## Background
Small metalworking shops want to load machines, handle parts, weld and do light milling without an operator at every station. They buy through dealers, who install the equipment and keep it running. They need a floor-standing six-axis industrial robot arm. Its control cabinet is a separate product.

The maker is a machine builder. Its boring head stops at 125 mm, and only its gantry router takes work longer than 800 mm.

## Goals
- Carry 10 kg at the tool's mounting face, with a reach of 1,500 mm from the column's axis to the wrist's centre.
- Turn at least 140 degrees either way about the column, tilt the tool at least 90 either way, and turn it at least 180 either way.
- Reach 130 deg/s at column and shoulder, 200 at the elbow and 220 at the wrist.
- Return to a taught point within ±0.1 mm.
- Stay put when power fails, and know its position after four weeks switched off.
- Let a dealer's fitter replace any motor or the main cable harness with hand tools, and find the zeros again without measuring equipment.

## Constraints
- 300 arms a year.
- At most 200 kg, for a small workshop crane.
- 220 V supply, 4.2 kW with the cabinet.
- Floor plates have four M16 anchors on a 275 mm square; the foot must fit within 400 by 400 mm.
- Tools fit ISO 9409-1-40-4-M6.
- Column, shoulder and elbow need mechanical stops that, as ISO 10218-1 asks of such stops, catch an overrun at full load, speed and reach. No link may break.
- Indoor use in a fenced cell, among dust and metal chips.

**Design reasoning**

## What 10 kg at full stretch asks of each joint

**1. Size the joints from the outstretched pose.** The links are 170 mm forward to the shoulder, 660 mm to the elbow, then 155 mm up and 660 mm along to the wrist. The reach is 170 + 660 + √(155² + 660²) = 1,508 mm. The tool face lies 117.5 mm further out, so the payload alone puts 98.1 N × 1.456 m = 143 N m on the shoulder. With the links' own weight I estimate 453 N m there and 147 at the elbow.

| Axis | Holds, N m | Rated / peak, N m | Drive |
|---|---|---|---|
| 1 | none | 412 / 1,029 | 1.5 kW, 105:1 cycloidal |
| 2 | 453 | 600 / 1,500 | 1.5 kW, 121:1 cycloidal |
| 3 | 147 | 167 / 412 | 750 W, 121:1 cycloidal |
| 4 | 12 | 54 / 137 | 200 W, belt 1.5:1, strain wave 80:1 |
| 5 | 12 | 34 / 74 | 150 W, belt 1.6:1, strain wave 80:1 |
| 6 | none | 11 / 33 | 100 W, strain wave 50:1 |

Axis 1 only accelerates. With an estimated 80 kg m² outstretched, the motor's rotor included, a 0.4 s ramp to 163 deg/s needs 80 × 2.84 / 0.4 = 570 N m, little more than half the peak.

Every motor has a 24 V brake and a multi-turn absolute encoder. Two lithium cells keep the turn counts. Joined directly, a fresh cell would charge an old one, so their board needs a Schottky diode behind each, which isn't in the model yet. One can then be changed while the other holds.

## Where to put six motors

**2. Drive the elbow at the elbow.** A parallel link from the shoulder would take motor 3 and its reducer, 7.7 kg, off the arm's end. That saves 7.7 × 9.81 × 0.66 = 50 N m at axis 2, which already has 147 N m to spare. The link would add pivots with play and restrict the elbow.

**3. Stand motor 1 on its axis.** A hollow reducer would let the harness rise through the middle. But a 34.5 mm conduit beside a 21 mm one already needs a 55.5 mm bore, and the motor would need another gear stage. I use a solid reducer and loop the harness outside. The loops then take room beside the pedestal.

**4. Carry the lower arm on one side.** A forked shoulder needs a second bearing, bored in line across a gap. The reducer's own angular-contact bearings are to carry a one-sided arm. The elbow brings the forearm back over the column, so an estimated 39.5 kg of upper links and payload acts about 116 mm aside: only 45 N m at rest. Axis 1's ramp adds up to 570, which must be checked against reducer 2's moment rating before release.

**5. Put motor 6 straight behind its reducer.** Driving it from the forearm would need bevel gears, whose backlash reaches the tool. The motor's 0.65 kg costs 8.5 N m at axis 2. The tilting body's rear corners swing at about 73 mm, well clear of the fork's floor, 103 mm behind axis 5.

## Links that stay stiff, in metals that suit them

**6. Iron below, aluminium above.** The pedestal and top plate are grey iron, where mass does no harm. The 350 mm foot spreads beyond the anchors. Axis 2's peak pulls 1,500 / 0.275 / 2 = 2.7 kN on each of two anchors. The turret is ductile iron, because its 10 mm floor takes the blow of axis 1's stop.

**7. Make the lower arm a cored A356 casting.** It is 140 mm wide at the waist, where the section modulus is about 93 cm³. Axis 2's full peak there gives 1,500,000 / 93,000 = 16 MPa, so stiffness and casting decide the walls. An open rib section would twist more under the offset load.

**8. Turn the forearm tube from 6061.** At 95 mm outside and 80 mm inside, with a flange at each end, it needs no core. The fork is cast in A356. Reducer 5 sits in one cheek, and a 50 mm bore ball bearing on a trunnion supports the other side.

## Leads through a turning forearm

**9. Keep axis 4's centre open.** Motor 4 lies below the axis and drives a hollow reducer by belt. A sleeve of 26 mm bore guards the wrist leads; it passes a 19 mm plug beside a 6 mm lead. A motor on the axis would block that way. Slack in the tube takes the twist.

**10. Limit the ramps.** Reducer 4's bearing allows about 258 N m of moment. I estimate 104 from gravity and 231 with 0.4 s ramps to full speed on axes 1 and 2. Axis 3's ramp at the same time adds 10 × 9.73 × 0.78 × 0.65 = 49 from the payload alone, which is too much. Slower ramps for full load and reach have to be worked out and set in the controller.

## Catching an arm that overruns

**11. Axis 1: a stop that gives way first.** A lug under the turret meets a cranked S355 stop one degree past the limit. The drive's peak is 1,029 / 0.1095 = 9.4 kN, acting 27 mm above the middle of a 14 by 25 mm neck. Bending gives 311 MPa and direct load 27, just under the 345 MPa yield of S355 in this thickness. At full speed the neck is meant to yield, and is replaced. But at its plastic moment of 423 N m, the arm's 80 × 2.84² / 2 = 323 J would bend it some 44 degrees, and the lug overlaps the horn by only 16 mm. Neck and horn have to be reworked before release.

**12. Axes 2 and 3: cushions.** Steel blocks with polyurethane buffers, 50 by 20 by 25 mm, meet flat faces on the lower arm three degrees past the limits. Axis 2's peak presses them with 1,500 / 0.117 / 1,000 = 13 MPa. A full-speed strike brings about 35 kN, for which lugs, blocks and screws have yet to be calculated. The wrist has no hard stops.

## Making 300 a year

- **Castings:** sand moulds suit the volume and the cored shapes. They have 1.2 degrees of draft and 2.5 mm of stock on machined faces.
- **Large seats:** the boring head can't reach them. Those in the turret and top plate are ground. The lower arm's two carrier seats are cut on the gantry router in one set-up, with 0.08 mm play; a dowel in a radial slot clocks each carrier.
- **Wrist:** the tilting body and nose plate are milled; trunnion, bearing housing and tool flange are turned.
- **Sheet:** connector box, brackets and flat covers are laser cut, and folded where needed.
- **Bought:** motors, reducers, bearings, seals, belts, motor pulleys, connectors, conduits and clamps.

## Harness and dirt

Two rectangular connectors at the rear of the pedestal box take the cabinet's cables. Three conduits leave its side, loop beside the pedestal and are gripped by a bracket that reaches past the deck's corners. The largest runs along the lower arm to one round plug at the elbow. Motors 3 to 6 have leads inside. Covers close the elbow, fork and tilting body, lip seals guard the gears of axes 1, 2, 3 and 6, and the tool's threads are blind.

## Order of assembly

1. Weld and fit the connector box, and screw it to the pedestal.
2. Join reducer 1 to the turret, then the top plate to its carrier from below. Set both on the pedestal.
3. Fit motor 1, reducer 2, motor 2, the brackets and axis 2's stop. Hoist on the lower arm.
4. Build the elbow on the bench. Belt 4 goes in before reducer 4; two long screws then tension it. Hang the elbow on the arm.
5. Build the wrist, screw the tube to the hub, plug in the wrist and join it to the tube.
6. Grease the reducers, close the covers, plug in and clamp the harness, and set the zeros.

For service, a 6 mm gauge finds axis 1's zero, and a pin in paired notches finds the others.

## Check against the brief

- **Payload, 10 kg:** met by the holding torques. Axis 3 has only 20 N m to spare, so a tool that stands far out needs a smaller load.
- **Reach:** met, 1,508 mm.
- **Travel:** met; ±165 degrees at the column, ±110 in tilt, ±360 at the tool.
- **Speed:** to be tested. The drives are set for 163, 149, 223, 250, 270 and 398 deg/s, but the motors then run above rated speed, with less torque.
- **Repeatability:** to be tested. One arc minute of lost motion at axis 1 moves the tool 0.47 mm, so the reducers decide it. Number 1 may stray by only ±0.2 arc minutes, which its maker has to confirm.
- **Power failure:** brakes on all axes; holding to be tested.
- **Four weeks off:** met; six encoders at 0.1 mA draw 0.4 Ah, well within one AA lithium cell.
- **Dealer service:** met for harness, zeros and motors 1, 4, 5 and 6; missed for motors 2 and 3. These two contain the only brakes of shoulder and elbow, so the arm would drop on a fitter who takes one off. Before release, each of these two joints needs a lock, set by hand beforehand in whatever pose a dead motor leaves the arm, that holds twice the 453 or 147 N m estimated in the table. It has to be worked out where each lock can grip both links at any angle, and how the castings there take 906 and 294 N m. The model doesn't have either lock yet. Motor 4 and its belt are the slow job: the belt is hung on the motor's pulley through the nose, so the wrist, tube, hub and reducer 4 must come off.
- **Mass:** met, 170 kg.
- **Supply:** 220 V met. The motors' rated outputs already add up to 4.2 kW, so the draw with losses in a real cycle is to be tested, and the controller must cap it.
- **Floor:** met; 350 mm foot, anchors on 275. The harness loops reach about 0.7 m from axis 1 and need clear space.
- **Tool face:** met; four M6 on a 40 mm circle, a 25 mm recess and a 6 mm pin hole.
- **Overrun:** open until axis 1's stop is reworked and those of axes 2 and 3 are calculated; then to be tested at full load, speed and reach.
- **Dust and chips:** to be tested. The links are covered, but axes 4 and 5 have no seals besides those of their bought reducers and bearing.

design.py (build123d, millimetres) builds the pieces and their assembly, and ends with product, the parts list, where each made piece names the folder of its shop programs. Its other words: bodies: what moves as one, the first standing still; joins: how the copies of a body hold; joints: a tree, each at 0 in the pose drawn; couples: gears, screws, belts and cables; cables: drawn only; order: each copy with the way it comes from, and how far; show: about six seconds of the product at work; stands: false if it is held, hung or bolted down; mounted: what a wall, door or bench holds; carries: the load of its use; yearly: how many are made in a year; spec: the ratings, loads, sizes and flows of such a product; drives: what moves each axis; tools: tool points with their payload. Part 1 of 5:

FILE: design.py
"""Six-axis industrial arm, 10 kg payload, 1500 mm reach. The arm faces -x; the lower arm is on the +y side."""

import functools
import math
from types import SimpleNamespace as Sizes

from build123d import *


SEAT_Z = 379  # reducer 1's seat under the turret
SHOULDER_X, SHOULDER_Z = -170, 518
ARM_L = 660
FORE_UP, FORE_L = 155, 660  # from axis 3 up to axis 4, and along it to the wrist centre
LEAN, BEND, TILT, ROLL = 31.5, -45.5, -41, 145
LIMITS = {1: (-165, 165), 2: (-100, 70), 3: (-80, 80), 4: (-150, 150), 5: (-110, 110), 6: (-360, 360)}  # the controller's, about each axis's zero
OVERRUN = {1: 1, 2: 3, 3: 3}  # from an axis's limits to its buffers

# Shop sizes
DRAFT = 1.2
STOCK = 2.5  # on the machined faces of castings
LEAD = 0.5  # lead-in chamfer of seats and spigots
EDGE = 0.4  # cut edges that a hand meets are broken so far
SLIP = 0.04  # comes off a turned spigot
BORED_PLAY, MILLED_PLAY = 0.03, 0.08  # of a bored or ground fit, and of a milled one
TIGHT = 0.02  # a press fit's interference
DOWEL, SMALL_DOWEL = (8, 20), (4, 10)  # ISO 2338; they clock the links to each other
DOWEL_RUN = 1  # a dowel that only clocks stands in a slot so much longer than wide, which points at the spigot or dowel that centres
GAUGE_PIN, DRIVE_PIN = (6, 12), (3, 12)  # the pins of axis 1's zero gauge and of the tool; the hardened ones that key axis 6's output
NOTCH, NOTCH_RUN = (6, 4), 10  # zero notches, width and depth: at an axis's zero a pin lies in the two on either side of its joint
PITCH = {2.5: 0.45, 3: 0.5, 4: 0.7, 5: 0.8, 6: 1, 8: 1.25, 10: 1.5, 12: 1.75}
CLEAR = {2.5: 2.9, 3: 3.4, 4: 4.5, 5: 5.5, 6: 6.6, 8: 9, 10: 11, 12: 13.5}
BUTTON = {2.5: (4.7, 1.4, 1.5), 3: (5.7, 1.65, 2), 4: (7.6, 2.2, 2.5), 5: (9.5, 2.75, 3)}  # ISO 7380: across, high, key
WASHER = {4: (4.3, 9, 0.8), 5: (5.3, 10, 1), 12: (13, 24, 2.5)}  # ISO 7089
HEAVY_WASHER = {10: (10.5, 25, 4), 12: (13, 30, 6)}  # DIN 7349; they keep the carrier screws' pressure on the aluminium under 100 MPa
COPPER_RING = (6.2, 9.9, 1)  # DIN 7603 A, 6 x 10
HEAD = {2.5: (4.5, 2), 3: (5.5, 2.5), 4: (7, 3), 5: (8.5, 4), 6: (10, 5), 8: (13, 6), 10: (16, 8), 12: (18, 10)}  # ISO 4762: across, key

# Servo motors, each with a 24 V brake and a 17-bit multi-turn encoder; faces to the 130, 80, 60 and 40 frames
MOTOR_130 = Sizes(frame=130, length=130, flange=13, spigot=110, rise=4, pcd=145, screw=8, shaft=22, out=55, key=(8, 14, 40), end=6)
MOTOR_80 = Sizes(frame=80, length=148, flange=8, spigot=70, rise=3, pcd=90, screw=6, shaft=19, out=35, key=(6, 12, 25), end=6)
MOTOR_60 = Sizes(frame=60, length=116, flange=6.5, spigot=50, rise=3, pcd=70, screw=4, shaft=14, out=30, key=(5, 9, 20), end=5)
MOTOR_40 = Sizes(frame=40, length=102, flange=6, spigot=30, rise=2.5, pcd=46, screw=4, shaft=8, out=25, key=(3, 5.2, 9), end=3)
MOTOR_40_LONG = Sizes(**vars(MOTOR_40) | {"length": 114})
END_BELL, ENCODER_BOSS, ENCODER_CAP = 21, (92, 6), (80, 22)  # the large motor's rear
BRAKE_LID, SMALL_HEAD, CAP_PIP, LID_SCREWS = (30, 22, 7, 106), (4.7, 1.8), 5, (28, 36)  # the lid's width, length, height and place behind the flange
TERMINAL_AT, TERMINAL_BOX, TERMINAL_LID = 62, (44, 56, 97), (36, 44, 108)  # behind the flange; width, length, height from the axis
PLUG_D, PLUG_NUT, PLUG_THREAD, PLUG_RISE, PLUG_BEND, PLUG_LEG = 26, (28, 15), 22, 52, 22, 54
FIN_AT, FIN, ENCODER_LOBE, ENCODER_RIBS, TIE_ROD = (17, 24, 31), (3, 1.5), (26, 36), 48, (57, 35)
PLUG_STUB, PLUG_BORE = 10, 14
LEAD_PLUG = Sizes(d=19, length=42, nut=16, grip=15, thread=15, pitch=1, screwed=9, bore=6)  # M15 hybrid; it passes the cable sleeve beside the other wrist lead
RECEPTACLE = Sizes(rise=11, length=20, stub=12, behind={80: 84, 60: 100})  # the right-angle sockets of motors 3 and 4 face their covers; the mouth's place behind the flange, by frame
OUTLET = Sizes(rise=3.5, d=8, length=14, behind=25)  # motors 5 and 6 have leads, which leave toward the encoder
LEAD_SOCKET = Sizes(length=28, stub=16, nut=(19, 3))  # the panel socket in which such a lead ends
ROTOR = [(0.27, 0.16, 0.55), (0.3, 0.68, 0.72), (0.2, 0.86, 0.88)]  # magnets, brake disc and encoder disc, as shares of frame and length

# Cycloidal reducers; z runs from the case's seat toward the output
CYCLO_190 = Sizes(d=190, flange=24, body=160, length=57, spigot=8, pcd=175, count=16, screw=8, carrier=136, face=62, out_pcd=100, out_screw=12,
                  sleeve=35, seal=52, stem=22, motor=MOTOR_130, gap=56, pilot=10, room=(120, 34), tapped=19, draw=60, ratio=105)
CYCLO_183 = Sizes(**vars(CYCLO_190) | {"d": 183, "body": 156, "pcd": 170, "ratio": 121})  # the stronger unit of axis 2
CYCLO_145 = Sizes(d=145, flange=20, body=124, length=49, spigot=8, pcd=135, count=16, screw=6, carrier=104, face=54, out_pcd=72, out_screw=10,
                  sleeve=30, seal=47, stem=18, motor=MOTOR_80, gap=40, pilot=6, room=(82, 20), tapped=17, draw=50, ratio=121)
GEAR_WAY = 9  # the bore round an input gear's sleeve is so much wider; both seats are set from it
CARRIER_SCREWS, CARRIER_PILOT, CARRIER_THREAD = 6, 3, 24
WAVE_RATIO, CUP_RATIO = 80, 50
CORD, GROOVE, FACE_RING = 2.5, (3.4, 2), 40  # O-rings, their grooves, and the bore of the one on the carrier
RING_LEAD = 1  # eases an O-ring into its bore
SEAL_W = 7  # DIN 3760

# Strain wave reducers
WAVE_25 = Sizes(d=115, flange=9, pcd=102, count=12, screw=4, body=90, depth=27.5, face=21, length=55.5, bore=29, shaft=35,
                out_d=76, out_pcd=57, out_count=12, out_screw=4, in_d=42, in_pcd=35.5)
WAVE_20 = Sizes(d=95, flange=8, pcd=84, count=12, screw=3, body=74, depth=25.5, face=19, length=51.5, bore=21, shaft=26,
                out_d=62, out_pcd=46, out_count=8, out_screw=4, in_d=34, in_pcd=27.5)
WAVE_PILOT, WAVE_LIP, WAVE_LEAD, WAVE_THREAD = 3, 2.5, 0.3, 4.5  # the output stands so far out of its housing; the lip that is centred on it, and its lead-in
CUP = Sizes(d=60, width=6.5, pcd=54, count=12, depth=21.4, teeth=43.18, boss=27.2, boss_t=3.6, bore=11, out_pcd=19, out_screw=4, hub=18.8, rise=4.6, set=3)
SHAFT_FLAT = (0.5, 3.4)  # depth and length of the two flats on motor 6's shaft; their ends hold the set screws both ways

# HTD 3M belts, 9 wide, and their pulleys
BELT_PITCH, BELT_W, BELT_BACK, BELT_LAND = 3, 9, 0.8, 0.38
BELT_TOOTH = [(0.35, 1.15), (0.65, 0.94), (0.85, 0.5), (0.95, 0)]
BELT_4 = Sizes(teeth=90, small=40, large=60, plane=13.5, hub=50, recess=43, small_hub=28, small_flange=42, motor=MOTOR_60, wave=WAVE_25)
BELT_5 = Sizes(teeth=128, small=30, large=48, plane=4.5, hub=40, recess=35, small_hub=20, small_flange=32, motor=MOTOR_40_LONG, wave=WAVE_20)
PULLEY_FACE, PULLEY_WEB, PULLEY_SKIRT, PULLEY_GROOVE = 9.6, 4, 3, (2, 1.28)
PULLEY_EASE = (2.5, 0.6)  # a wider, shallow cut rounds the tips of the teeth
SMALL_HUB, SMALL_RIM, SMALL_FACE, SET_SCREW_L = 7.5, 1.2, 10.3, 6

# Pedestal
FOOT, FOOT_X, FOOT_T, FOOT_R, FOOT_PAD, FOOT_RELIEF = 350, 20, 22, 30, 72, 3
ANCHOR_PITCH, ANCHOR_D = 275, 20
FLOOR_DOWEL_AT, FLOOR_DOWEL_D = [(182, 112), (0, 155)], 8
FOOT_TOOLING_AT = (170, 0)  # a hole under the connector box, for a hold-down screw
DECK, DECK_R, DECK_UNDER, DECK_Z, DECK_PITCH = 270, 25, 263, 284, 225
DECK_DOWEL_Y = 90
WALL_X, WALL_Y, POST = (-107, 112), (90, 110), (22, 58)  # the post's depth, and its inner edge
WEB_X = (-18, -2)
SCOOP = [(94, DECK_Z, 0), (94, 236, 8), (-51, 200, 55), (112, 37, 0), (130, 37, 0), (130, DECK_Z, 0)]  # x, z, radius
RIB_W, RIB = 20, [(-10, 10), (74, 10), (74, 165), (-10, 240)]  # carries the connector box
RIB_PAD = (58, 152)
PEDESTAL_FILLET = 6

# Top plate
PLATE_UNDER, PLATE_TOP, PLATE_FOOT = 295, 307, 58
SPOKE_Z, SPOKE_W = 312, (26, 44)
PLATE_BOSS, BOLT_SEAT, BOLT_SPOT = 172, 310, 26
CARRIER_SEAT, CARRIER_SPOT = 297, 20
BOSS_X, BOSS_D = 106.5, 28  # a bare boss at front and rear
GAUGE_AT, GAUGE_SPOT = (-117, 80), (12, 0.5)  # the gauge that zeroes axis 1 stands here, and its plunger enters the zero block
SUMP, DRAIN = (34, 9), Sizes(y=92, z=311.5, pad=(18, 13), plug=8)  # old grease leaves reducer 1 here
# The base stop bears the drive's peak torque. Hit at full speed, its neck yields before the lug, its screws or the turret give way, and it is replaced.
BASE_STOP = Sizes(x=109.5, t=25, horn=14, top=359, neck=331, bend=6, foot=(32, 89), shoulder=(44, 341), holes=(54, 77), sunk=(18, 10.5))
BASE_BUFFER = (BASE_STOP.t, 16, 10)  # polyurethane of 55 Shore D on both flanks of the horn

# Connector box
BOX_X, BOX_W, BOX_Z, BOX_T, BOX_RETURN = (78, 199), 146, (24, 165), 2, 18
BOX_MID = sum(BOX_Z) / 2
LID_T, LID_PITCH = 4, (124, 119)
HAN = Sizes(length=93, width=43, height=27, flange=4, holes=(32, 83), window=(35, 65), tail=12, apart=62)  # size 10B bulkhead housing
LEVER = [(8, 12, 0), (4, 24, 4), (16, 44, 8), (32, 51, 8), (44, 44, 6), (52, 19, 0), (39, 19, 0), (39, 27, 3), (27, 27, 5), (27, 12, 0)]
LEVER_T, LEVER_TAB = 1.7, (32, 38, 46, 60)  # the tab's width, its distance from the plate, from, to
BOARD, BOARD_T, BOARD_CORNER, BOARD_PITCH = (110, 80), 1.6, 3, (100, 70)
BOARD_CELLS, HOLDER_PEGS, HOLDER_PEG_D = [(-26, 24), (-26, 3)], [(2.75, 6), (49.25, -6)], 2.6  # AA holders, from their plus pins
BOARD_PLUGS, BOARD_PLUG_H = [(15 * k - 37.5, -27) for k in range(6)], 7  # one for each encoder
STANDOFF_D, STANDOFF_L, CLINCH_HOLE = 4.2, 12, 5.4
GLAND_25 = Sizes(d=25, hexagon=32, height=32, bore=18, conduit=21, nut=(32, 6), x=128)
GLAND_40 = Sizes(d=40, hexagon=46, height=36, bore=31, conduit=34.5, nut=(50, 7), x=121)
GLAND_PITCH, GLAND_THREAD, GLAND_Z, GLAND_APART = 1.5, 10, 98, 44  # the conduits pass ahead of the floor anchor, and leave room for its socket
EARTH_AT = (182, 125)  # the earth screw in the far wall, x and z
TURRET_EARTH_X, ELBOW_EARTH_AT, FORK_EARTH_Z, EARTH_SPOT = 38, (70, 160), 16.5, (14, 1)  # the links' earth screws, and the bare place round the elbow's
TERMINAL = Sizes(d=9.5, hole=5.3, t=1, length=17, barrel=6.2, crimp=10)  # crimp ring for M5

# Turret; z from reducer 1's seat
NECK = [(0, 0), (95, 0), (95, 22), (90, 38), (80, 48), (0, 48)]
MOTOR_PAD, MOTOR_PAD_R = 132, 14
SIDE_PAD, SIDE_PAD_Y, SIDE_PAD_Z, SIDE_PAD_PITCH = (70, 31), -96, 30, (52, 15)
REAR_PAD, REAR_PAD_X, REAR_PAD_Z, REAR_PAD_PITCH = (50, 22), 101, 28, 24
HUB_Y, HUB_FRONT, HUB_R, HUB_FRONT_R = 88, 50, 100, 92
HUB_Z = SHOULDER_Z - SEAT_Z
UPRIGHT = [(-238, 68), (-165, 0), (-60, 0), (-60, 52), (-70, 52), (-70, HUB_Z), (SHOULDER_X, HUB_Z)]
STAY_Y, STAY = 70, [(-100, 0), (0, 0), (20, 40), (20, 60), (-104, 208), (SHOULDER_X, HUB_Z)]
FLOOR_T, FLOOR, COVE = 10, [(-165, 46), (-122, -16), (-66, -67), (0, 0), (0, 60), (-165, 60)], 34
NECK_COVE = [(97, FLOOR_T, 20), (92, 31), (70, 2 * COVE)]  # blends the floor into the neck
GREASE_Y, SHOULDER_CLOCK, GRIP_LUG = 70, 15, (13, 68)
STOP_LUG = Sizes(width=30, head=18, height=36, pitch=16, spot=14)  # meets the base stop
BLOCK, BLOCK_PITCH = (15, 30, 12), 18  # zero datum of axis 1; it passes outside the base stop, and nothing strikes it
MARK, MARK_ANGLE, MARK_R, MARK_Y, MARK_PITCH, MARK_FLAT = (30, 10, 3), 41, 95, 80, 18, 70  # zero mark of axis 2; it is set and sealed when the arm is calibrated
BRACKET_T, BRACKET_Y, BRACKET_FOOT = 3, (-48, -18), (20, 39, 22)  # the foot's lower and upper edge, and its far end
BRACKET_TOP, BRACKET_RUN, BRACKET_DROP = 50, 61, 25
CLIP = Sizes(d=GLAND_25.conduit, width=12, band=1.6, wall=2.3, reach=19, y=64, lean=35)
FAR_PAD, FAR_PAD_X = (76, 31), 12
TOOLING_AT = (93, 36)  # a hole through the rear pad, opposite the stop lug's, for a hold-down screw
# The harness bracket reaches out past the deck's corners and hangs down there, so that the loops of axis 1 swing clear of the top plate.
SHELF = Sizes(t=5, width=48, foot=45, under=12, screws=(30, 34), skew=(120, 225), end=250)
APRON = Sizes(x=(25, 85), low=-96, wing=(158, 34), corner=5, saddle=(50, -49), clips=(131, 89))
SADDLE = Sizes(d=GLAND_40.conduit, width=14, band=2, wall=2.3, pitch=74)
STOP = Sizes(width=44, depth=20, height=60, splay=23, pitch=24, sunk=5, screw=10, tapped=22.5)  # stop block of axes 2 and 3; its ends are splayed, so that the buffers follow the hub
BUFFER, BUFFER_CORNER = (50, STOP.depth, 25), 2  # polyurethane of 55 Shore D; squeezed by 10, it takes axis 2's 170 J at about 35 kN
STOP_2, STOP_3 = Sizes(angle=139, r=107, y=83), Sizes(angle=0, r=89, y=83)  # from upright about their axes
REAR_PAD_END, VENT_1_Z, VENT_1_WAY = 72, 30, 7  # the pad runs on under the clip; the vent of reducer 1

# Lower arm; z from axis 2 to axis 3
ARM_R, ARM_TOUCH = (103, 87), (7, 11)  # the hubs, and the angles at which the sides leave them
ARM_SIDE = [(91, 110), (75, 300), (70, 450), (74, 560)]  # half width, z
ARM_PARTING = 135
ARM_LAYERS = [(92, 19), (114, 0.5), (ARM_PARTING, 0), (156, 0.5), (170, 14)]  # y, and how far the outline stands in
ARM_ROOM, ARM_ROOM_Z = [(100, 24), (118, 8), (153, 8), (162, 17)], (112, 574)
ARM_NEAR, ARM_FAR = 90, 172
SHOULDER_RECESS = [(95, 123), (81, 147)]  # radius, and y of its floor; bored 3 clear of the reducer
ELBOW_RECESS = [(65, 113)]
ELBOW_POCKET = [(60, ARM_FAR + 5), (57, ARM_PARTING + 3)]
ARM_WEB, VENT_SPOT, ARM_EARTH_AT, ARM_EARTH_BOSS = 15, 16, (36, 325), 20
VENT_WELL = (24, 6)  # gathers the grease in front of a vent, and takes a hold-down screw's head while the seat is cut
LUG_Y, LUG_PAST = (93, 143), 1  # the arm's lugs cover the whole of a buffer's face, and stand so far past it
FRONT_LUG = [(15, 46, 4), (40, 48, 0)]  # a lug's back, inward from its tip and along from its flank
UPPER_LUG = [(0, 13, 6), (14, 27, 10), (45, 40, 0)]
HEEL = Sizes(out=20, inward=80, run=100, hub=103.5, corner=2)  # a step in the arm's rear flank meets axis 2's other buffer
WINDOW, WINDOW_Z, ARM_COVER, ARM_COVER_PITCH = (56, 80, 12), (195, 490), (90, 112, 3), (SADDLE.pitch, 96)

# Elbow housing; origin on axis 3, x toward the rear
ELBOW_SEAT, ELBOW_SIDE, CAP_SEAT, BARREL_R = 62, -42, -46, 80
NOSE_X, NOSE_R, TAIL_X = -129, 66, 95
BARREL_NOTCH, NOSE_NOTCH = 76, 65  # the zero notches of axes 3 and 4, from their axes
NOSE_BLEND = [(-133, 0), (-124, 0.14), (-115, 0.46), (-106, 0.76), (-97, 0.94), (-88, 1)]  # x, and how far the round nose has grown into the chest
CHEST, CHEST_R = (142, 134), (18, 14)  # width and height; corners above and below
THROAT, FACET = (-106, 85), (18, -25)  # the neck's front corner; how far its facet stands back, and where that begins
TOP_PAD, TOP_PAD_X, TOP_PAD_Z, TOP_PAD_PITCH = (16, 70), (-78, 48), 236, 54
TOP_PAD_BLEND = [(212, 8), (222, 5), (224, 2.8), (227, 1.6), (TOP_PAD_Z + STOCK, 0)]  # z, and how far a pad's foot spreads there
WEDGE, WEDGE_W = [(-127, 205), (-127, 224, 2), (-80, 231), (-80, 205)], 42
TOP_HOLE_X, TOP_HOLE_PITCH, JACK_L = -48, 52, 60  # the screws that tension belt 4 lie in these holes
INLET, INLET_Y, INLET_BOSS = (-6, 170), 78, 64
INLET_SOCKET = Sizes(flange=48, t=3, holes=38, d=36, pitch=1.5, front=15, back=14)
INLET_PLUG = Sizes(nut=(43, 16), d=40, length=42)
LEAD_CLIP = Sizes(d=12, width=12, band=1.6, wall=2.3, reach=15)  # grips the leads that axis 4 twists
CLIP_POST = Sizes(across=8, length=50, thread=12, x=42, z=190)  # holds that clip over axis 4, from the far wall
BELT_PORT = Sizes(x=-82, z=128, plug=12)  # a gauge reaches belt 4's span through it
CHEST_ROOM, CHEST_MOUTH, CHEST_ROOM_X = (122, 112, 14), (116, 108, 14), (-100, 83)
THROAT_ROOM, THROAT_FLOOR = [(-93, -22), (-80, -35), (70, -35), (70, 48), (-93, 48)], 62
STOP_3_BACKING = (49, 110)  # the room's corner is filled from this y up to this z, behind the threads of axis 3's stop
MOTOR_ROOM_R, LEAD_WAY = 63, [(-45, -35), (70, -35), (70, 19.5), (-45, 19.5)]
LEDGE_X, LEDGE_Y, LEDGE_Z, LEDGE_HOLES = -64, (34, 48), (110, 146), (41, (118, 138))  # seats of motor 4's plate
LEDGE_PAD, LEDGE_SPOT = (13, 1.5), 20  # a pad round each thread stands so far out of the raw ledge once it is faced
CAP_L, CAP_WALL, CAP_BEVEL, CAP_PCD, CAP_NOTCH, CAP_GRIP, CAP_COLUMN = 92, 6, (7, 13), 144, 11, 70, 19
REAR_T, REAR_DOME, REAR_WALL, REAR_PITCH, REAR_SINK = 10, (92, 34), 5, (72, 121), (7.5, 4.5)
PLATE_4 = Sizes(t=6, width=64, wing=100, edge=11, top=161, slot=3, notch=(34, 24))

# Forearm; x from the wrist centre
TUBE_X, TUBE_D, TUBE_BORE = (226, 503), 95, 80
TUBE_FRONT = Sizes(d=112, t=8, pcd=104, screw=4, spigot=86, clock=22)
TUBE_REAR = Sizes(d=122, t=12, pcd=110, screw=5, spigot=82, clock=18)
TUBE_SCREWS, SPIGOT_L = 12, 3.5
TUBE_DOWEL_ANGLE = 75  # from a flange's first screw
HUB_D, HUB_GAP, HUB_RELIEF = 132, 1, (44, 1.5)
SLEEVE = Sizes(d=28, bore=26, length=90, flange=46, t=3, pcd=38, edge=0.3)

# Fork
CHEEK_R, FORK_H, FORK_BLEND, FORK_END = 56, 95, 25, 207
FORK_NEAR, FORK_FAR, KINK_X, KINK, SLOPE_L = -78, 64, 145, 16, 66  # the cover seats; where, how steeply and how far they turn inward
GAP_W, GAP_X, GAP_R = 77, 103, 12
FORK_NECK = [(0, 125), (42, 125), (47, 158), (54.5, 200), (56, 218), (56, TUBE_X[0] + STOCK), (0, TUBE_X[0] + STOCK)]
FORK_ROOM, FORK_ROOM_H, FORK_BORE = [(111, -58), (160, -58), (200, -40), (200, 30), (160, 44), (111, 44)], 80, 72
CHANNEL_W, CHANNEL_X = 46, 180  # belt and cable ways under the covers
WAVE_5_Y, WAVE_5_RECESS = -53, 96
PLATE_5 = Sizes(t=4, y=-69, size=(48, 68), pitch=(20, 58), shift=-5, slot=3, pocket=(56, 72, 5))
TRUNNION = Sizes(seat=48, flange=86, t=6, pcd=76, pilot=66, shoulder=54, float=1, bore=40)
WRIST_CLIP = Sizes(d=6, width=12, band=1.6, wall=2.3, reach=11.5, at=(88, 54, 5), pad=20)
SOCKET_PLATE = Sizes(size=(72, 24, 6), t=3, apart=28, pitch=62, boss=(12, 14))  # across the fork's mouth, on two bosses; the wrist is plugged in here
WRIST_BEARING = Sizes(bore=50, d=65, width=7, ball=3.75, count=28)
COVER_T, COVER_H, COVER_WALL, COVER_END, COVER_SKIRT = 4, 22, 3.5, 204, 22
DOME_R, DOME_W, DOME_LEAN, DOME_RIDGE, DOME_EDGE = 41, 62, 12, (152, 199), 6
COVER_HOLES = [(-52, 0), (92, 41), (92, -41)], [(52, 41), (52, -41)]  # on the flat, and along the slope

# Tilting body; the tool points to -x
BODY_R, BODY_W, COLUMN_H, COLUMN_X, COLUMN_BLEND, COLUMN_EDGE = 54, 73, 64, (-55, 50), 6.5, 3
BODY_BORE, BODY_SIDE_BORE, BODY_WALL = 56, 58, 5
BODY_COVER, BODY_COVER_WALL, BODY_COVER_SINK, BODY_COVER_EDGE, CORNER_PITCH = 16, 3, 3, 2, (52, 60)
NOSE, NOSE_CORNER, NOSE_SINK = (84, BODY_W, 13), 3, 4.5
MOTOR_6_Z, CUP_Z, NOSE_RECESS, MOTOR_6_PILOT, MOTOR_6_SEAL = -12.5, 14.5, 10, 3, 22  # from the nose plate's back
HOUSING = Sizes(flange=72, t=11, d=52, pcd=66, count=8, notch=(6.6, 3), cup=45, shoulder=37)
ROLLER = Sizes(bore=25, d=41, width=8, pitch=32.7, roller=3, z=38, nip=0.2, inner_nip=0.03)  # crossed roller bearing, 0 to -0.1 wide; its seats are short by the nip, so that both rings are clamped
SHIM = (ROLLER.bore, 30, 0.2)  # between the inner ring and the flange's shoulder; it is chosen for each ring and journal, to a nip of 0.02 to 0.04
RETAINER = Sizes(t=4, seal=37, pcd=46.5, count=8, thread=3.5, notch=(6, 1.6))  # the heads of its screws lie below its face
RETAINER_SKIRT = 2.5  # over the bearing's outer ring: it centres the flange's seal and stiffens the retainer
WASHER_D, WASHER_STEP = 29, 0.6
KEEPER = (CUP.bore, 26.5, 1)  # a ring under the heads of axis 6's output screws; it shuts the drive pins in
FLANGE = Sizes(d=50, rim=9, neck=30, z=51, pcd=40, recess=(25, 6), thread=9, notch=(8, 26.5))  # ISO 9409-1-40-4-M6; the zero notch's width, and its middle from the axis
FLANGE_BACK = (47, 2.5)  # built up behind the rim, so that the tap has room in a blind hole

UP, DOWN = (Align.CENTER, Align.CENTER, Align.MIN), (Align.CENTER, Align.CENTER, Align.MAX)
X, Y, Z = Vector(1, 0, 0), Vector(0, 1, 0), Vector(0, 0, 1)
HERE, FLIP = Location(), Rot(180, 0, 0)


def facing(point, way, across=None):
    """A place whose z points that way: out of a face, or along a shaft."""
    return Plane(point, x_dir=across or (Z if abs(way.X) > 0.5 else X), z_dir=way).location


def lift(places, height):
    return [place * Pos(0, 0, height) for place in places]


def bolt_circle(place, pcd, count, start=0):
    return [place * Rot(0, 0, start + 360 * k / count) * Pos(pcd / 2, 0, 0) for k in range(count)]


def corners(place, width, height):
    return [place * Pos(i * width / 2, j * height / 2, 0) for i, j in ((1, 1), (-1, 1), (-1, -1), (1, -1))]


def pair(place, apart):
    return [place * Pos(way * apart / 2, 0, 0) for way in (1, -1)]


def on(link, places):
    return [link * place for place in places]


def pitch_r(teeth):
    return teeth * BELT_PITCH / (2 * math.pi)


def belt_run(belt):
    """Distance between the pulleys, the slope of the straight runs, and their length."""
    r1, r2, slope = pitch_r(belt.small), pitch_r(belt.large), 0
    for _ in range(8):
        run = (belt.teeth * BELT_PITCH - r1 * (math.pi + 2 * slope) - r2 * (math.pi - 2 * slope)) / 2
        slope = math.atan((r1 - r2) / run)
    return run / math.cos(slope), slope, run


def radial(hub, angle, r):
    """A place in a hub's face whose x points away from its axis; the angle counts from the hub's x."""
    return hub * Rot(0, 0, angle) * Pos(r, 0, 0)


def stop_place(x, z, stop):
    """The seat of a stop block beside the axis at x, z; its x runs along the tangent."""
    return radial(facing((x, stop.y, z), Y, Z), stop.angle, stop.r + STOP.depth / 2) * Rot(0, 0, 90)


def stop_end(way):
    """The middle of a stop block's splayed end; its y points toward the axis."""
    return Pos(way * STOP.width / 2, 0, 0) * Rot(0, 0, way * STOP.splay)


def in_end(wave):
    return wave.face + 1 - wave.length


# The links' frames
TURRET = Pos(0, 0, SEAT_Z)
ARM = Pos(SHOULDER_X, 0, SHOULDER_Z) * Rot(0, LEAN, 0)
ELBOW = ARM * Pos(0, 0, ARM_L) * Rot(0, BEND, 0)
FORE = ELBOW * Pos(-FORE_L, 0, FORE_UP)
HAND = FORE * Rot(0, TILT, 0)

# Where the drives sit in their links; z runs toward the output
DRIVE_1 = facing((0, 0, 0), -Z)
DRIVE_2 = facing((SHOULDER_X, HUB_Y, HUB_Z), Y, Z)
DRIVE_3 = facing((0, ELBOW_SEAT, 0), Y, Z)
DRIVE_4 = facing((NOSE_X, 0, FORE_UP), -X)
DRIVE_5 = facing((0, WAVE_5_Y, 0), Y, -X)
DRIVE_6 = facing((COLUMN_X[0], 0, 0), -X)
MOTOR_4 = facing((LEDGE_X + PLATE_4.t, 0, FORE_UP - belt_run(BELT_4)[0]), -X)
MOTOR_5 = facing((belt_run(BELT_5)[0], PLATE_5.y, 0), -Y)
CLOCK_3 = 180 / CYCLO_145.count


def case_holes(drive, unit, clock=0):
    return bolt_circle(drive, unit.pcd, unit.count, clock)


def carrier_dowel(carrier, unit):
    return carrier * Rot(0, 0, 180 / CARRIER_SCREWS) * Pos(unit.out_pcd / 2, 0, unit.face)


def motor_seat(drive, unit):
    return drive * Pos(0, 0, -unit.gap) * FLIP


def motor_holes(seat, motor):
    return bolt_circle(seat, motor.pcd, 4, 45)


# Holes, in the frame of the piece that has them; z points out of the metal
DECK_TOP = facing((0, 0, DECK_Z), Z)
ANCHOR_HOLES = corners(facing((FOOT_X, 0, 0), -Z), ANCHOR_PITCH, ANCHOR_PITCH)
FLOOR_DOWELS = [Pos(x, y, FOOT_T) for x, y in FLOOR_DOWEL_AT]
FOOT_TOOLING_HOLE = Pos(*FOOT_TOOLING_AT, FOOT_T)
DECK_HOLES = corners(DECK_TOP, DECK_PITCH, DECK_PITCH)
DECK_DOWELS = [DECK_TOP * Pos(way * DECK_PITCH / 2, way * DECK_DOWEL_Y, 0) for way in (1, -1)]
FOOT_DOWEL = DECK_DOWELS[0] * FLIP
FOOT_SLOT = facing(DECK_DOWELS[1].position, -Z, (DECK_DOWELS[0].position - DECK_DOWELS[1].position).normalized())
RIB_HOLES = [facing((BOX_X[0], 0, z), X) for z in (70, 105, 140)]
PLATE_SEAT = facing((0, 0, SEAT_Z - CYCLO_190.face + CARRIER_PILOT), Z)
PLATE_HOLES = bolt_circle(facing((0, 0, CARRIER_SEAT), -Z), CYCLO_190.out_pcd, CARRIER_SCREWS)
PLATE_DOWEL = carrier_dowel(TURRET * DRIVE_1, CYCLO_190) * FLIP
GAUGE_HOLE = Pos(*GAUGE_AT, PLATE_TOP - GAUGE_SPOT[1])
DRAIN_FACE = facing((0, DRAIN.y, DRAIN.z), Y)
BASE_STOP_SEAT = Pos(BASE_STOP.x, sum(BASE_STOP.foot) / 2, BOLT_SEAT)
BASE_STOP_TAPS = [Pos(BASE_STOP.x, y, BOLT_SEAT) for y in BASE_STOP.holes]
BASE_STOP_HOLES = lift(BASE_STOP_TAPS, BASE_STOP.shoulder[1] - BOLT_SEAT)
BASE_BUFFER_SEATS = [facing((BASE_STOP.x, way * BASE_STOP.horn / 2, BASE_STOP.top - BASE_BUFFER[1] / 2), Y * way) for way in (1, -1)]
LID = facing((BOX_X[1], 0, BOX_MID), X, Y)
LID_HOLES = corners(HERE, *LID_PITCH)
HAN_PLACES = pair(Pos(0, 0, LID_T), HAN.apart)
HAN_HOLES = [hole for place in HAN_PLACES for hole in corners(place, *HAN.holes)]
STANDOFF_HOLES = corners(facing((BOX_X[0], 0, BOX_MID), X, Y), *BOARD_PITCH)
BOX_EARTH = facing((EARTH_AT[0], BOX_W / 2 - BOX_T, EARTH_AT[1]), -Y, -Z)
TERMINAL_MOUTH = facing((TERMINAL.length, 0, TERMINAL.barrel / 2), X)
BOX_GLANDS = [(facing((gland.x, BOX_W / 2, GLAND_Z + k * GLAND_APART), Y), gland) for k, gland in ((1, GLAND_25), (-1, GLAND_25), (0, GLAND_40))]

SIDE_PAD_FACE = facing((0, SIDE_PAD_Y, SIDE_PAD_Z), -Y)
REAR_PAD_FACE = facing((REAR_PAD_X, 0, REAR_PAD_Z), X, Y)
BRACKET_HOLES = pair(REAR_PAD_FACE, REAR_PAD_PITCH)
CLIP_HOLE = REAR_PAD_FACE * Pos(CLIP.y, 0, 0) * Rot(0, 0, CLIP.lean)
FAR_PAD_FACE = facing((FAR_PAD_X, -SIDE_PAD_Y, SIDE_PAD_Z), Y)
TURRET_EARTH = facing((TURRET_EARTH_X, -SIDE_PAD_Y, SIDE_PAD_Z), Y, Z)
SHELF_HOLES = pair(facing((0, -SIDE_PAD_Y, SHELF.screws[1]), Y), SHELF.screws[0])
SHELF_SADDLE = facing((APRON.saddle[0], SHELF.end, APRON.saddle[1]), Y, Z)
SHELF_CLIPS = [facing((x, SHELF.end - SHELF.t, APRON.low + APRON.wing[1] / 2), -Y) for x in APRON.clips]
STOP_2_SEAT = stop_place(SHOULDER_X, HUB_Z, STOP_2)
BLOCK_DOWEL = facing((*GAUGE_AT, 0), -Z)
BLOCK_HOLES = pair(BLOCK_DOWEL, BLOCK_PITCH)
TOOLING_HOLE = facing((*TOOLING_AT, REAR_PAD_Z - REAR_PAD[1] / 2), -Z)
VENT_1 = facing((REAR_PAD_X, 0, VENT_1_Z), X)
LUG_HOLES = pair(facing((-BASE_STOP.x, 0, FLOOR_T), Z, Y), STOP_LUG.pitch)
GREASE_2 = facing((SHOULDER_X - HUB_R + 5, GREASE_Y, HUB_Z), -X)
MARK_FACE = Pos(SHOULDER_X, MARK_Y, HUB_Z) * Rot(0, -MARK_ANGLE, 0) * facing((-MARK_R, 0, 0), -X)

ARM_HUBS = [(facing((0, seat + unit.face - CARRIER_PILOT, z), -Y), unit) for z, seat, unit in ((0, HUB_Y, CYCLO_183), (ARM_L, ELBOW_SEAT, CYCLO_145))]
ARM_HOLES = [bolt_circle(hub * Pos(0, 0, -CARRIER_PILOT - ARM_WEB) * FLIP, unit.out_pcd, CARRIER_SCREWS) for hub, unit in ARM_HUBS]
ARM_DOWELS = [carrier_dowel(facing((0, hub.position.Y + CARRIER_PILOT - unit.face, hub.position.Z), Y), unit) * FLIP for hub, unit in ARM_HUBS]
ARM_VENTS = [hub * Pos(0, 0, -CARRIER_PILOT - ARM_WEB) * FLIP for hub, _ in ARM_HUBS]  # grease leaves reducers 2 and 3 here
ARM_EARTH = facing((ARM_EARTH_AT[0], ARM_FAR, ARM_EARTH_AT[1]), Y, -Z)
ARM_NOTCHES = [radial(facing((0, ARM_NEAR, z), -Y, Z), angle, r) for z, angle, r in ((0, 90 + MARK_ANGLE, MARK_R - 3), (ARM_L, -90, BARREL_NOTCH))]
WINDOWS = [facing((0, ARM_FAR, z), Y) for z in WINDOW_Z]
WINDOW_HOLES = [hole for window in WINDOWS for hole in corners(window, *ARM_COVER_PITCH)]
ARM_SADDLES = [facing((0, ARM_FAR + ARM_COVER[2], z + way * ARM_COVER_PITCH[1] / 2), Y) for z, way in zip(WINDOW_Z, (1, -1))]

CAP = facing((0, CAP_SEAT, 0), -Y)
CAP_HOLES = bolt_circle(HERE, CAP_PCD, 4)
REAR = facing((TAIL_X, 0, FORE_UP), X, Y)
REAR_HOLES = corners(HERE, *REAR_PITCH)
TOP_PAD_HOLES = [hole for x in TOP_PAD_X for hole in pair(facing((x, 0, TOP_PAD_Z), Z, Y), TOP_PAD_PITCH)]
JACK_TIPS = [Vector(LEDGE_X + PLATE_4.t / 2, way * TOP_HOLE_PITCH / 2, PLATE_4.top) for way in (1, -1)]
JACK_WAY = Vector(TOP_HOLE_X, TOP_HOLE_PITCH / 2, FORE_UP + CHEST[1] / 2) - JACK_TIPS[0]
JACK_HEEL = 2.5 * math.tan(math.radians(JACK_WAY.get_angle(Z)))  # a slanting screw bears on the rim of its point
TOP_HOLES = [facing(tip + JACK_WAY, JACK_WAY.normalized(), Y) for tip in JACK_TIPS]
INLET_FACE = facing((INLET[0], INLET_Y, INLET[1]), Y)
INLET_HOLES = corners(INLET_FACE, INLET_SOCKET.holes, INLET_SOCKET.holes)
ELBOW_EARTH = facing((ELBOW_EARTH_AT[0], CHEST[0] / 2 - EARTH_SPOT[1], ELBOW_EARTH_AT[1]), Y, -X)
POST_HOLE = facing((CLIP_POST.x, ELBOW_EARTH.position.Y, CLIP_POST.z), Y)
POST_FOOT = facing((CLIP_POST.x, CHEST_ROOM[0] / 2, CLIP_POST.z), -Y, -Z)
POST_TOP = POST_FOOT * Pos(0, 0, CLIP_POST.length)
BELT_PORT_FACE = facing((BELT_PORT.x, CHEST[0] / 2, BELT_PORT.z), Y)
STOP_3_SEAT = stop_place(0, 0, STOP_3)
ELBOW_NOTCHES = [radial(DRIVE_3, 90, BARREL_NOTCH), radial(DRIVE_4, 90, NOSE_NOTCH)]
GREASE_3 = facing((BARREL_R - 2, ELBOW_SEAT - 15, 0), X)
LEDGE_TAPS = [facing((LEDGE_X, way * LEDGE_HOLES[0], z), X) for way in (1, -1) for z in LEDGE_HOLES[1]]

FORK_REAR = facing((TUBE_X[0], 0, 0), X)
SOCKET_SEAT = FORK_REAR * Pos(0, 0, -SPIGOT_L - 0.5)  # the floor of the tube's seat
SOCKET_HOLES, SOCKET_PLATE_HOLES = pair(HERE, SOCKET_PLATE.apart)[::-1], pair(HERE, SOCKET_PLATE.pitch)
SIDES = [facing((0, FORK_NEAR, 0), -Y), facing((0, FORK_FAR, 0), Y)]
SLOPE = Pos(KINK_X, 0, 0) * Rot(0, KINK, 0)  # the rear part of a cover's seat
COVER_FLAT_HOLES = [Pos(x, y, 0) for x, y in COVER_HOLES[0]]
COVER_SLOPE_HOLES = [SLOPE * Pos(x, y, 0) for x, y in COVER_HOLES[1]]
WAVE_5_SEAT = DRIVE_5 * Pos(0, 0, WAVE_20.flange) * FLIP
TRUNNION_SEAT = facing((0, TRUNNION.seat, 0), Y)
WRIST_CLIP_HOLE = facing(WRIST_CLIP.at, Y, -Z)
FORK_EARTH = facing((*WRIST_CLIP.at[:2], FORK_EARTH_Z), Y)
FORK_NOTCH, BODY_NOTCH = (radial(facing((0, y, 0), Y, Z), 180, BODY_R) for y in (FORK_FAR, BODY_W / 2))
PLATE_5_SLOTS = corners(Pos(PLATE_5.shift, 0, 0), *PLATE_5.pitch)

BODY_NEAR, BODY_FAR = facing((0, -BODY_W / 2, 0), -Y), facing((0, BODY_W / 2, 0), Y)
BODY_REAR = facing((COLUMN_X[1], 0, 0), X)
BODY_RECESS = BODY_W / 2 + WAVE_5_Y + WAVE_20.face
BODY_HOLES = bolt_circle(BODY_NEAR * Pos(0, 0, -BODY_RECESS - BODY_WALL) * FLIP, WAVE_20.out_pcd, WAVE_20.out_count)
CORNER_HOLES = corners(HERE, *CORNER_PITCH)
HOUSING_HOLES = bolt_circle(Pos(0, 0, NOSE[2]), HOUSING.pcd, HOUSING.count, 22.5)
CUP_HOLES = bolt_circle(Pos(0, 0, CUP_Z) * FLIP, CUP.pcd, CUP.count)
BEARING_END = ROLLER.z + ROLLER.width
HOUSING_END = BEARING_END - RETAINER_SKIRT - ROLLER.nip
RETAINER_HOLES = bolt_circle(Pos(0, 0, HOUSING_END), RETAINER.pcd, RETAINER.count, 180 / RETAINER.count)
NOSE_PORTS = [(facing(way * wide / 2 + Z * (CUP_Z - CUP.width - CUP.rise / 2), way), (wide - CUP.d) / 2 + 2)  # grease inlet and vent, and the way to the wave generator's set screws
              for way, wide in ((Y, NOSE[1]), (-X, NOSE[0]))]
OUTPUT_HOLES = bolt_circle(Pos(0, 0, ROLLER.z + ROLLER.inner_nip) * FLIP, CUP.out_pcd, 6)
OUTPUT_PINS = bolt_circle(Pos(0, 0, ROLLER.z + ROLLER.inner_nip) * FLIP, CUP.out_pcd, 3, 30)
FLANGE_T = FLANGE.rim + FLANGE_BACK[1]
TOOL_FACE = Pos(0, 0, FLANGE.z + FLANGE_T)
ROLL_NOTCH = Pos(-FLANGE.notch[1], 0, 0)


def side(y):
    """The plane across the arm's axes at y; its sketches are drawn in x and z."""
    return Plane.XZ.offset(-y)


def outline(points, plane=Plane.XY):
    """A sketch through points; a third number rounds that corner."""
    with BuildSketch(plane) as sketch:
        with BuildLine():
            Polyline(*[p[:2] for p in points], close=True)
        make_face()
        for x, y, r in (p for p in points if len(p) > 2 and p[2]):
            fillet(sketch.vertices().sort_by_distance((x, y, 0))[0], r)
    return sketch.sketch


def rounded(width, height, radius, place=HERE):
    with BuildSketch(Plane(place)) as sketch:
        RectangleRounded(width, height, radius)
    return sketch.sketch


def turn(points, place=HERE, mode=Mode.ADD):
    """Revolves a half section of (radius, z) points about the place's z."""
    revolve(place * outline(points, Plane.XZ), Axis(place), mode=mode)


def drafted(sketch, *lengths):
    """Extrudes a sketch from a casting's parting, with draft; a negative length goes backward."""
    for length in lengths:
        face = sketch.face()
        extrude(face if length > 0 else -face, amount=abs(length), taper=DRAFT)


def sink(places, d, depth):
    with Locations(*places):
        Cylinder(d / 2, depth, align=DOWN, mode=Mode.SUBTRACT)


def spot(places, d, height):
    """Clears a round place down to its face."""
    with Locations(*places):
        Cylinder(d / 2, height, align=UP, mode=Mode.SUBTRACT)


def skim(place, width, height, above=12):
    """Takes the stock off a face."""
    with Locations(place):
        Box(width, height, above, align=UP, mode=Mode.SUBTRACT)


def seat(place, d, depth, lead=LEAD):
    """A bore that centres something, with its lead-in."""
    turn([(0, 0), (d / 2 + lead, 0), (d / 2, -lead), (d / 2, -depth), (0, -depth)], place, Mode.SUBTRACT)


def fit(d):
    """The seat for a bought spigot, H7."""
    return d + BORED_PLAY


def notch_line(place):
    return place, place * Pos(NOTCH_RUN, 0, 0)


def notch(place, depth=NOTCH[1]):
    """A zero notch, from this place outward."""
    with BuildSketch(Plane(place * Pos(NOTCH_RUN / 2, 0, 0))) as sketch:
        SlotCenterToCenter(NOTCH_RUN, NOTCH[0])
    extrude(sketch.sketch, amount=-depth, mode=Mode.SUBTRACT)


def stop_outline(place=HERE, play=0):
    half, y = STOP.width / 2 + play, STOP.depth / 2 + play
    lean = y * math.tan(math.radians(STOP.splay))
    return outline([(half + lean, -y, 3), (half - lean, y, 3), (lean - half, y, 3), (-half - lean, -y, 3)], Plane(place))


def stop_pocket(place):
    return stop_outline(place, 0.1)


def stop_seat(place):
    """The pocket that takes a stop block's thrust, and its two threads."""
    extrude(stop_pocket(place), amount=STOP.sunk + 2, mode=Mode.SUBTRACT)
    tap(pair(place, STOP.pitch), STOP.screw, STOP.tapped)


def dowel_hole(places, dowel):
    """Reamed for one half of a dowel."""
    sink(places, dowel[0], dowel[1] / 2 + 1.5)
    sink(places, dowel[0] - 0.2, dowel[1] / 2 + 2.3)


def dowel_slot(places, dowel):
    """Takes the free half of a dowel between its flanks, and leaves it room along the place's x."""
    for place in places:
        with BuildSketch(Plane(place)) as sketch:
            SlotCenterToCenter(DOWEL_RUN, fit(dowel[0]))
        extrude(sketch.sketch, amount=-dowel[1] / 2 - 1.5, mode=Mode.SUBTRACT)


def tap(places, size, depth):
    """A blind thread, drilled three pitches deeper."""
    sink(places, size, depth)
    sink(places, size - PITCH[size], depth + 3 * PITCH[size])


# Base


@functools.cache
def pedestal_casting():
    with BuildPart() as part:
        with BuildSketch(Plane.XY.offset(FOOT_T)) as column:
            with Locations(*[(sum(WALL_X) / 2, way * sum(WALL_Y) / 2) for way in (1, -1)]):
                Rectangle(WALL_X[1] - WALL_X[0], WALL_Y[1] - WALL_Y[0])
            with Locations(*[(WALL_X[0] + POST[0] / 2, way * (POST[1] + WALL_Y[1]) / 2) for way in (1, -1)]):
                Rectangle(POST[0], WALL_Y[1] - POST[1])
            with Locations((sum(WEB_X) / 2, 0)):
                Rectangle(WEB_X[1] - WEB_X[0], 2 * WALL_Y[1])
            fillet(column.vertices().filter_by_position(Axis.X, WALL_X[0], WEB_X[0]), PEDESTAL_FILLET + 2)
        extrude(amount=DECK_UNDER - FOOT_T)
        extrude(outline(SCOOP, side(0)), amount=FOOT / 2, both=True, mode=Mode.SUBTRACT)
        drafted(rounded(FOOT, FOOT, FOOT_R, Pos(FOOT_X, 0, FOOT_T)), -FOOT_T - STOCK)
        drafted(rounded(DECK, DECK, DECK_R, Pos(0, 0, DECK_UNDER)), DECK_Z + STOCK - DECK_UNDER)
        roots = [face for face in part.faces().filter_by(Plane.XY) if face.inner_wires()]
        fillet([edge for face in roots for wire in face.inner_wires() for edge in wire.edges()], PEDESTAL_FILLET)
        extrude(outline(RIB, side(0)), amount=RIB_W / 2, both=True)
        with Locations((BOX_X[0], 0, sum(RIB_PAD) / 2)):
            Box(10, RIB_W, RIB_PAD[1] - RIB_PAD[0], align=(Align.MAX, Align.CENTER, Align.CENTER))
        wide = FOOT / 2 - FOOT_PAD
        relief = outline([(-wide - 8, -STOCK - 1), (wide + 8, -STOCK - 1), (wide, FOOT_RELIEF), (-wide, FOOT_RELIEF)], Plane.XZ)
        for angle in (0, 90):  # it stands on four corner pads
            extrude(Pos(FOOT_X, 0, 0) * Rot(0, 0, angle) * relief, amount=FOOT, both=True, mode=Mode.SUBTRACT)
    return part.part


def make_pedestal():
    with BuildPart() as part:
        add(pedestal_casting())
        skim(facing((FOOT_X, 0, 0), -Z), FOOT + 10, FOOT + 10)
        skim(DECK_TOP, DECK + 10, DECK + 10)
        sink(ANCHOR_HOLES, ANCHOR_D, FOOT_T + 1)  # for M16 floor anchors
        sink(FLOOR_DOWELS, FLOOR_DOWEL_D, FOOT_T)
        sink([FOOT_TOOLING_HOLE], CLEAR[6], FOOT_T)
        sink(DECK_HOLES, 12, DECK_Z - DECK_UNDER)
        dowel_hole(DECK_DOWELS, DOWEL)
        tap(RIB_HOLES, 6, 16)
    return part.part

@functools.cache
def top_plate_casting():
    parting, reach = Pos(0, 0, PLATE_UNDER), DECK * 0.75
    with BuildPart() as part:
        drafted(rounded(DECK, DECK, DECK_R, parting), SPOKE_Z - PLATE_UNDER, DECK_Z - STOCK - PLATE_UNDER)
        wide = DECK / 2 - PLATE_FOOT
        arch = outline([(-wide - 2, DECK_Z - 5), (wide + 2, DECK_Z - 5), (wide, PLATE_UNDER, 5), (-wide, PLATE_UNDER, 5)], Plane.XZ)
        for angle in (0, 90):
            extrude(Rot(0, 0, angle) * arch, amount=DECK, both=True, mode=Mode.SUBTRACT)
        root, tip = SPOKE_W[0] / math.sqrt(2), SPOKE_W[1] / math.sqrt(2)
        field = outline([(root, 0), (reach, tip - reach), (reach, reach - tip)], Plane.XY.offset(PLATE_TOP))
        for angle in range(0, 360, 90):  # four fields between the diagonal ribs
            extrude(Rot(0, 0, angle) * field, amount=8, taper=-20, mode=Mode.SUBTRACT)
        r, top = PLATE_BOSS / 2, PLATE_SEAT.position.Z
        turn([(0, PLATE_TOP - 1), (r + 3, PLATE_TOP - 1), (r, SPOKE_Z + 1), (r - 1, top + STOCK), (0, top + STOCK)])
        with Locations(*pair(Pos(0, 0, PLATE_TOP - 1), 2 * BOSS_X)):
            Cone(BOSS_D / 2, BOSS_D / 2 - 2, BOLT_SEAT - PLATE_TOP + 1, align=UP)
        with Locations(GAUGE_HOLE):
            Cone(GAUGE_SPOT[0] / 2 - 0.5, GAUGE_SPOT[0] / 2 - 1, STOCK, align=UP)
        drafted(base_stop_pad(PLATE_UNDER), DECK_Z - STOCK - PLATE_UNDER)  # it bears on the deck under the base stop
        extrude(base_stop_pad(PLATE_TOP - 1), amount=BOLT_SEAT + STOCK - PLATE_TOP + 1, taper=5)
        extrude(rounded(DRAIN.pad[0], 24, 3, Pos(0, DRAIN.y - 12, PLATE_TOP - 1)), amount=DRAIN.pad[1], taper=DRAFT)
    return part.part


def base_stop_pad(z, grown=0):
    return rounded(BASE_STOP.t + 4 + grown, BASE_STOP.foot[1] - BASE_STOP.foot[0] + 4 + grown, 2 + grown, Pos(0, 0, z - BOLT_SEAT) * BASE_STOP_SEAT)


def make_top_plate():
    with BuildPart() as part:
        add(top_plate_casting())
        skim(DECK_TOP * FLIP, DECK + 10, DECK + 10)
        skim(PLATE_SEAT, DECK, DECK)
        seat(PLATE_SEAT, fit(CYCLO_190.carrier), CARRIER_PILOT)
        dowel_hole([FOOT_DOWEL], DOWEL)
        dowel_slot([PLATE_DOWEL, FOOT_SLOT], DOWEL)
        bolts = lift(DECK_HOLES, BOLT_SEAT - DECK_Z)
        spot(bolts, BOLT_SPOT, 5)
        sink(bolts, CLEAR[12], 30)
        spot(PLATE_HOLES, CARRIER_SPOT, 5)
        sink(PLATE_HOLES, CLEAR[12], 25)
        spot([GAUGE_HOLE], GAUGE_SPOT[0], 5)
        dowel_hole([GAUGE_HOLE], GAUGE_PIN)
        extrude(base_stop_pad(BOLT_SEAT, 4), amount=5, mode=Mode.SUBTRACT)
        sink(BASE_STOP_TAPS, 10, BOLT_SEAT - DECK_Z)
        sink([PLATE_SEAT * Pos(0, 0, -CARRIER_PILOT)], *SUMP)
        sink([DRAIN_FACE], DRAIN.plug, 12)
        sink([DRAIN_FACE], DRAIN.plug - PITCH[DRAIN.plug], DRAIN.y - SUMP[0] / 2 + 2)
    return part.part


def base_stop_outline():
    """Cranked, so that its horn stands at the middle of the turret's blind sector."""
    (near, far), half, stop = BASE_STOP.foot, BASE_STOP.horn / 2, BASE_STOP
    under = stop.neck - stop.horn
    points = [(near, BOLT_SEAT), (far, BOLT_SEAT), (far, stop.shoulder[1], 2), (*stop.shoulder, 4), (near, stop.neck, 10), (half, stop.neck, stop.bend), (half, stop.top),
              (-half, stop.top), (-half, under, stop.bend + stop.horn), (near, under, stop.bend)]
    return outline(points, Plane.YZ.offset(stop.x - stop.t / 2))


def make_base_stop():
    with BuildPart() as part:
        extrude(base_stop_outline(), amount=BASE_STOP.t, dir=X)
        sink(BASE_STOP_HOLES, *BASE_STOP.sunk)
        sink(BASE_STOP_HOLES, CLEAR[10], BASE_STOP.shoulder[1] - BOLT_SEAT)
    return part.part


@functools.cache
def make_base_buffer():
    with BuildPart() as part:
        extrude(rounded(*BASE_BUFFER[:2], BUFFER_CORNER), amount=BASE_BUFFER[2])
    return part.part


def box_section(points, plane, width, t=BOX_T):
    """A strip of sheet along the outside corners given."""
    with BuildPart() as strip:
        with BuildSketch(plane):
            with BuildLine():
                FilletPolyline(*points, radius=2 * t)
                offset(amount=t, side=Side.LEFT)
            make_face()
        extrude(amount=width / 2, both=True)
    return strip.part


def make_connector_box():
    (front, rear), (low, high) = BOX_X, BOX_Z
    with BuildPart() as part:
        path = [(rear, high - BOX_RETURN), (rear, high), (front, high), (front, low), (rear, low), (rear, low + BOX_RETURN)]
        add(box_section(path, Plane.XZ, BOX_W - 2 * BOX_T))
        spot(RIB_HOLES, CLEAR[6], BOX_T)
        spot(STANDOFF_HOLES, STANDOFF_D, BOX_T)
        sink(on(LID, LID_HOLES), CLINCH_HOLE, BOX_T)
    return part.part


BOX_SIDES = [facing((sum(BOX_X) / 2, way * (BOX_W / 2 - BOX_T), BOX_MID), Y * way) for way in (-1, 1)]  # they are welded on all round


def make_box_side():
    with BuildPart() as part:
        extrude(rounded(BOX_X[1] - BOX_X[0], BOX_Z[1] - BOX_Z[0], 2 * BOX_T), amount=BOX_T)
    return part.part


def make_gland_side():
    with BuildPart() as part:
        add(make_box_side())
        for place, d in ((BOX_EARTH * FLIP * Pos(0, 0, BOX_T), CLEAR[5]), *((place, gland.d + 0.5) for place, gland in BOX_GLANDS)):
            sink([BOX_SIDES[1].inverse() * place], d, BOX_T)
    return part.part


def make_connector_plate():
    with BuildPart() as part:
        with BuildSketch():
            RectangleRounded(BOX_W, BOX_Z[1] - BOX_Z[0], 3)
            with Locations(*pair(HERE, HAN.apart)):
                RectangleRounded(*HAN.window, 3, mode=Mode.SUBTRACT)
        extrude(amount=LID_T)
        spot(LID_HOLES, CLEAR[4], LID_T)
        sink(HAN_HOLES, 4, LID_T)
    return part.part


def make_battery_board():
    with BuildPart() as part:
        extrude(rounded(*BOARD, BOARD_CORNER), amount=BOARD_T)
        spot(corners(HERE, *BOARD_PITCH), 3.2, BOARD_T)
        spot([Pos(cell) * Pos(peg) for cell in BOARD_CELLS for peg in HOLDER_PEGS], HOLDER_PEG_D, BOARD_T)
    return part.part


# Turret


def drive_room(drive, unit):
    """What is cored out between a cycloidal reducer and its motor."""
    r, deep, neck, back = unit.room[0] / 2, unit.room[1], unit.sleeve / 2 + 2, -unit.gap - STOCK - 3
    front, pilot = (unit.body / 2 - STOCK, STOCK - unit.spigot - 1), (unit.motor.spigot / 2 - STOCK, unit.pilot - STOCK - unit.gap)
    return [(0, STOCK + 1), (front[0], STOCK + 1), front, (r, front[1]), (r, -deep, 5), (neck, -deep), (neck, pilot[1]), pilot, (pilot[0], back), (0, back)]


def drive_seats(drive, unit, clock):
    """The seats of a cycloidal reducer, its motor and the lip seal between them."""
    back = motor_seat(drive, unit)
    seat(drive, fit(unit.body), unit.spigot + 1, RING_LEAD)
    sink([drive], unit.sleeve + GEAR_WAY, unit.gap)
    tap(case_holes(drive, unit, clock), unit.screw, unit.tapped)
    seat(back, fit(unit.motor.spigot), unit.pilot)
    seat(back * Pos(0, 0, -unit.pilot), unit.seal, SEAL_W + 0.5)
    tap(motor_holes(back, unit.motor), unit.motor.screw, 2 * unit.motor.screw + 3)


@functools.cache
def turret_casting():
    top, rim = CYCLO_190.gap + STOCK, HUB_FRONT - HUB_Y
    with BuildPart() as part:
        extrude(outline(FLOOR), amount=FLOOR_T + COVE)
        cove = [(HUB_FRONT, FLOOR_T, COVE), (HUB_FRONT, 2 * COVE), (-HUB_R, 2 * COVE), (-HUB_R, FLOOR_T)]
        with BuildPart(mode=Mode.SUBTRACT):
            extrude(outline(cove, Plane.YZ), amount=2 * HUB_R, both=True)
            turn([*NECK_COVE, (2 * HUB_R, 2 * COVE), (2 * HUB_R, FLOOR_T)], mode=Mode.INTERSECT)
        extrude(outline(UPRIGHT, side(HUB_FRONT)), amount=-rim, dir=Y)
        extrude(outline(STAY, side(STAY_Y)), amount=HUB_Y - STAY_Y, dir=Y)
        with BuildSketch(Plane.XZ):
            with BuildLine():
                Polyline(NECK[4], NECK[5], NECK[0], NECK[1], NECK[2])
                ThreePointArc(*NECK[2:5])
            make_face()
        revolve(axis=Axis.Z)
        turn([(0, rim), (HUB_FRONT_R, rim, 4), (HUB_R, -8, 10), (HUB_R, STOCK), (0, STOCK)], DRIVE_2)
        turn([(0, 0), (NECK[1][0], 0), (NECK[1][0] - 1, -STOCK), (0, -STOCK)])
        with BuildPart():
            drafted(rounded(MOTOR_PAD + 3, 50, 3, facing((0, 0, top - 23.5), Y)), MOTOR_PAD / 2, -MOTOR_PAD / 2)
            extrude(rounded(MOTOR_PAD + 4, MOTOR_PAD, MOTOR_PAD_R + 12), amount=2 * top, mode=Mode.INTERSECT)
        extrude(rounded(MOTOR_PAD, MOTOR_PAD, MOTOR_PAD_R, DRIVE_2 * Pos(0, 0, -top)), amount=top + rim + 1)
        extrude(rounded(SIDE_PAD[0] + 1, SIDE_PAD[1] + 1, 4, SIDE_PAD_FACE * Pos(0, 0, -25)), amount=25 + STOCK, taper=DRAFT)
        extrude(rounded(FAR_PAD[0] + 1, FAR_PAD[1] + 1, 4, FAR_PAD_FACE * Pos(0, 0, -28)), amount=28 + STOCK, taper=DRAFT)
        drafted(rounded(40, REAR_PAD[1], 3, facing((REAR_PAD_X + STOCK - 20, 0, REAR_PAD_Z), Y)), REAR_PAD_END, -REAR_PAD[0] / 2)
        with Locations((-BASE_STOP.x, 0, 0)):
            Box(BASE_STOP.t + 8, STOP_LUG.width, STOCK, align=DOWN)
        with Locations(GAUGE_AT):
            Box(BLOCK[1] + 4, BLOCK[0] + 1, STOCK, align=DOWN)
        extrude(rounded(*GRIP_LUG, 3, DRIVE_2 * Pos(GRIP_LUG[0] - HUB_R, 0, 0)), amount=STOCK - SIDE_PAD_Y - HUB_Y)  # for the jaws, as high as the far pad; it is faced off
        for drive, unit in ((DRIVE_1, CYCLO_190), (DRIVE_2, CYCLO_183)):
            turn(drive_room(drive, unit), drive, Mode.SUBTRACT)
    return part.part
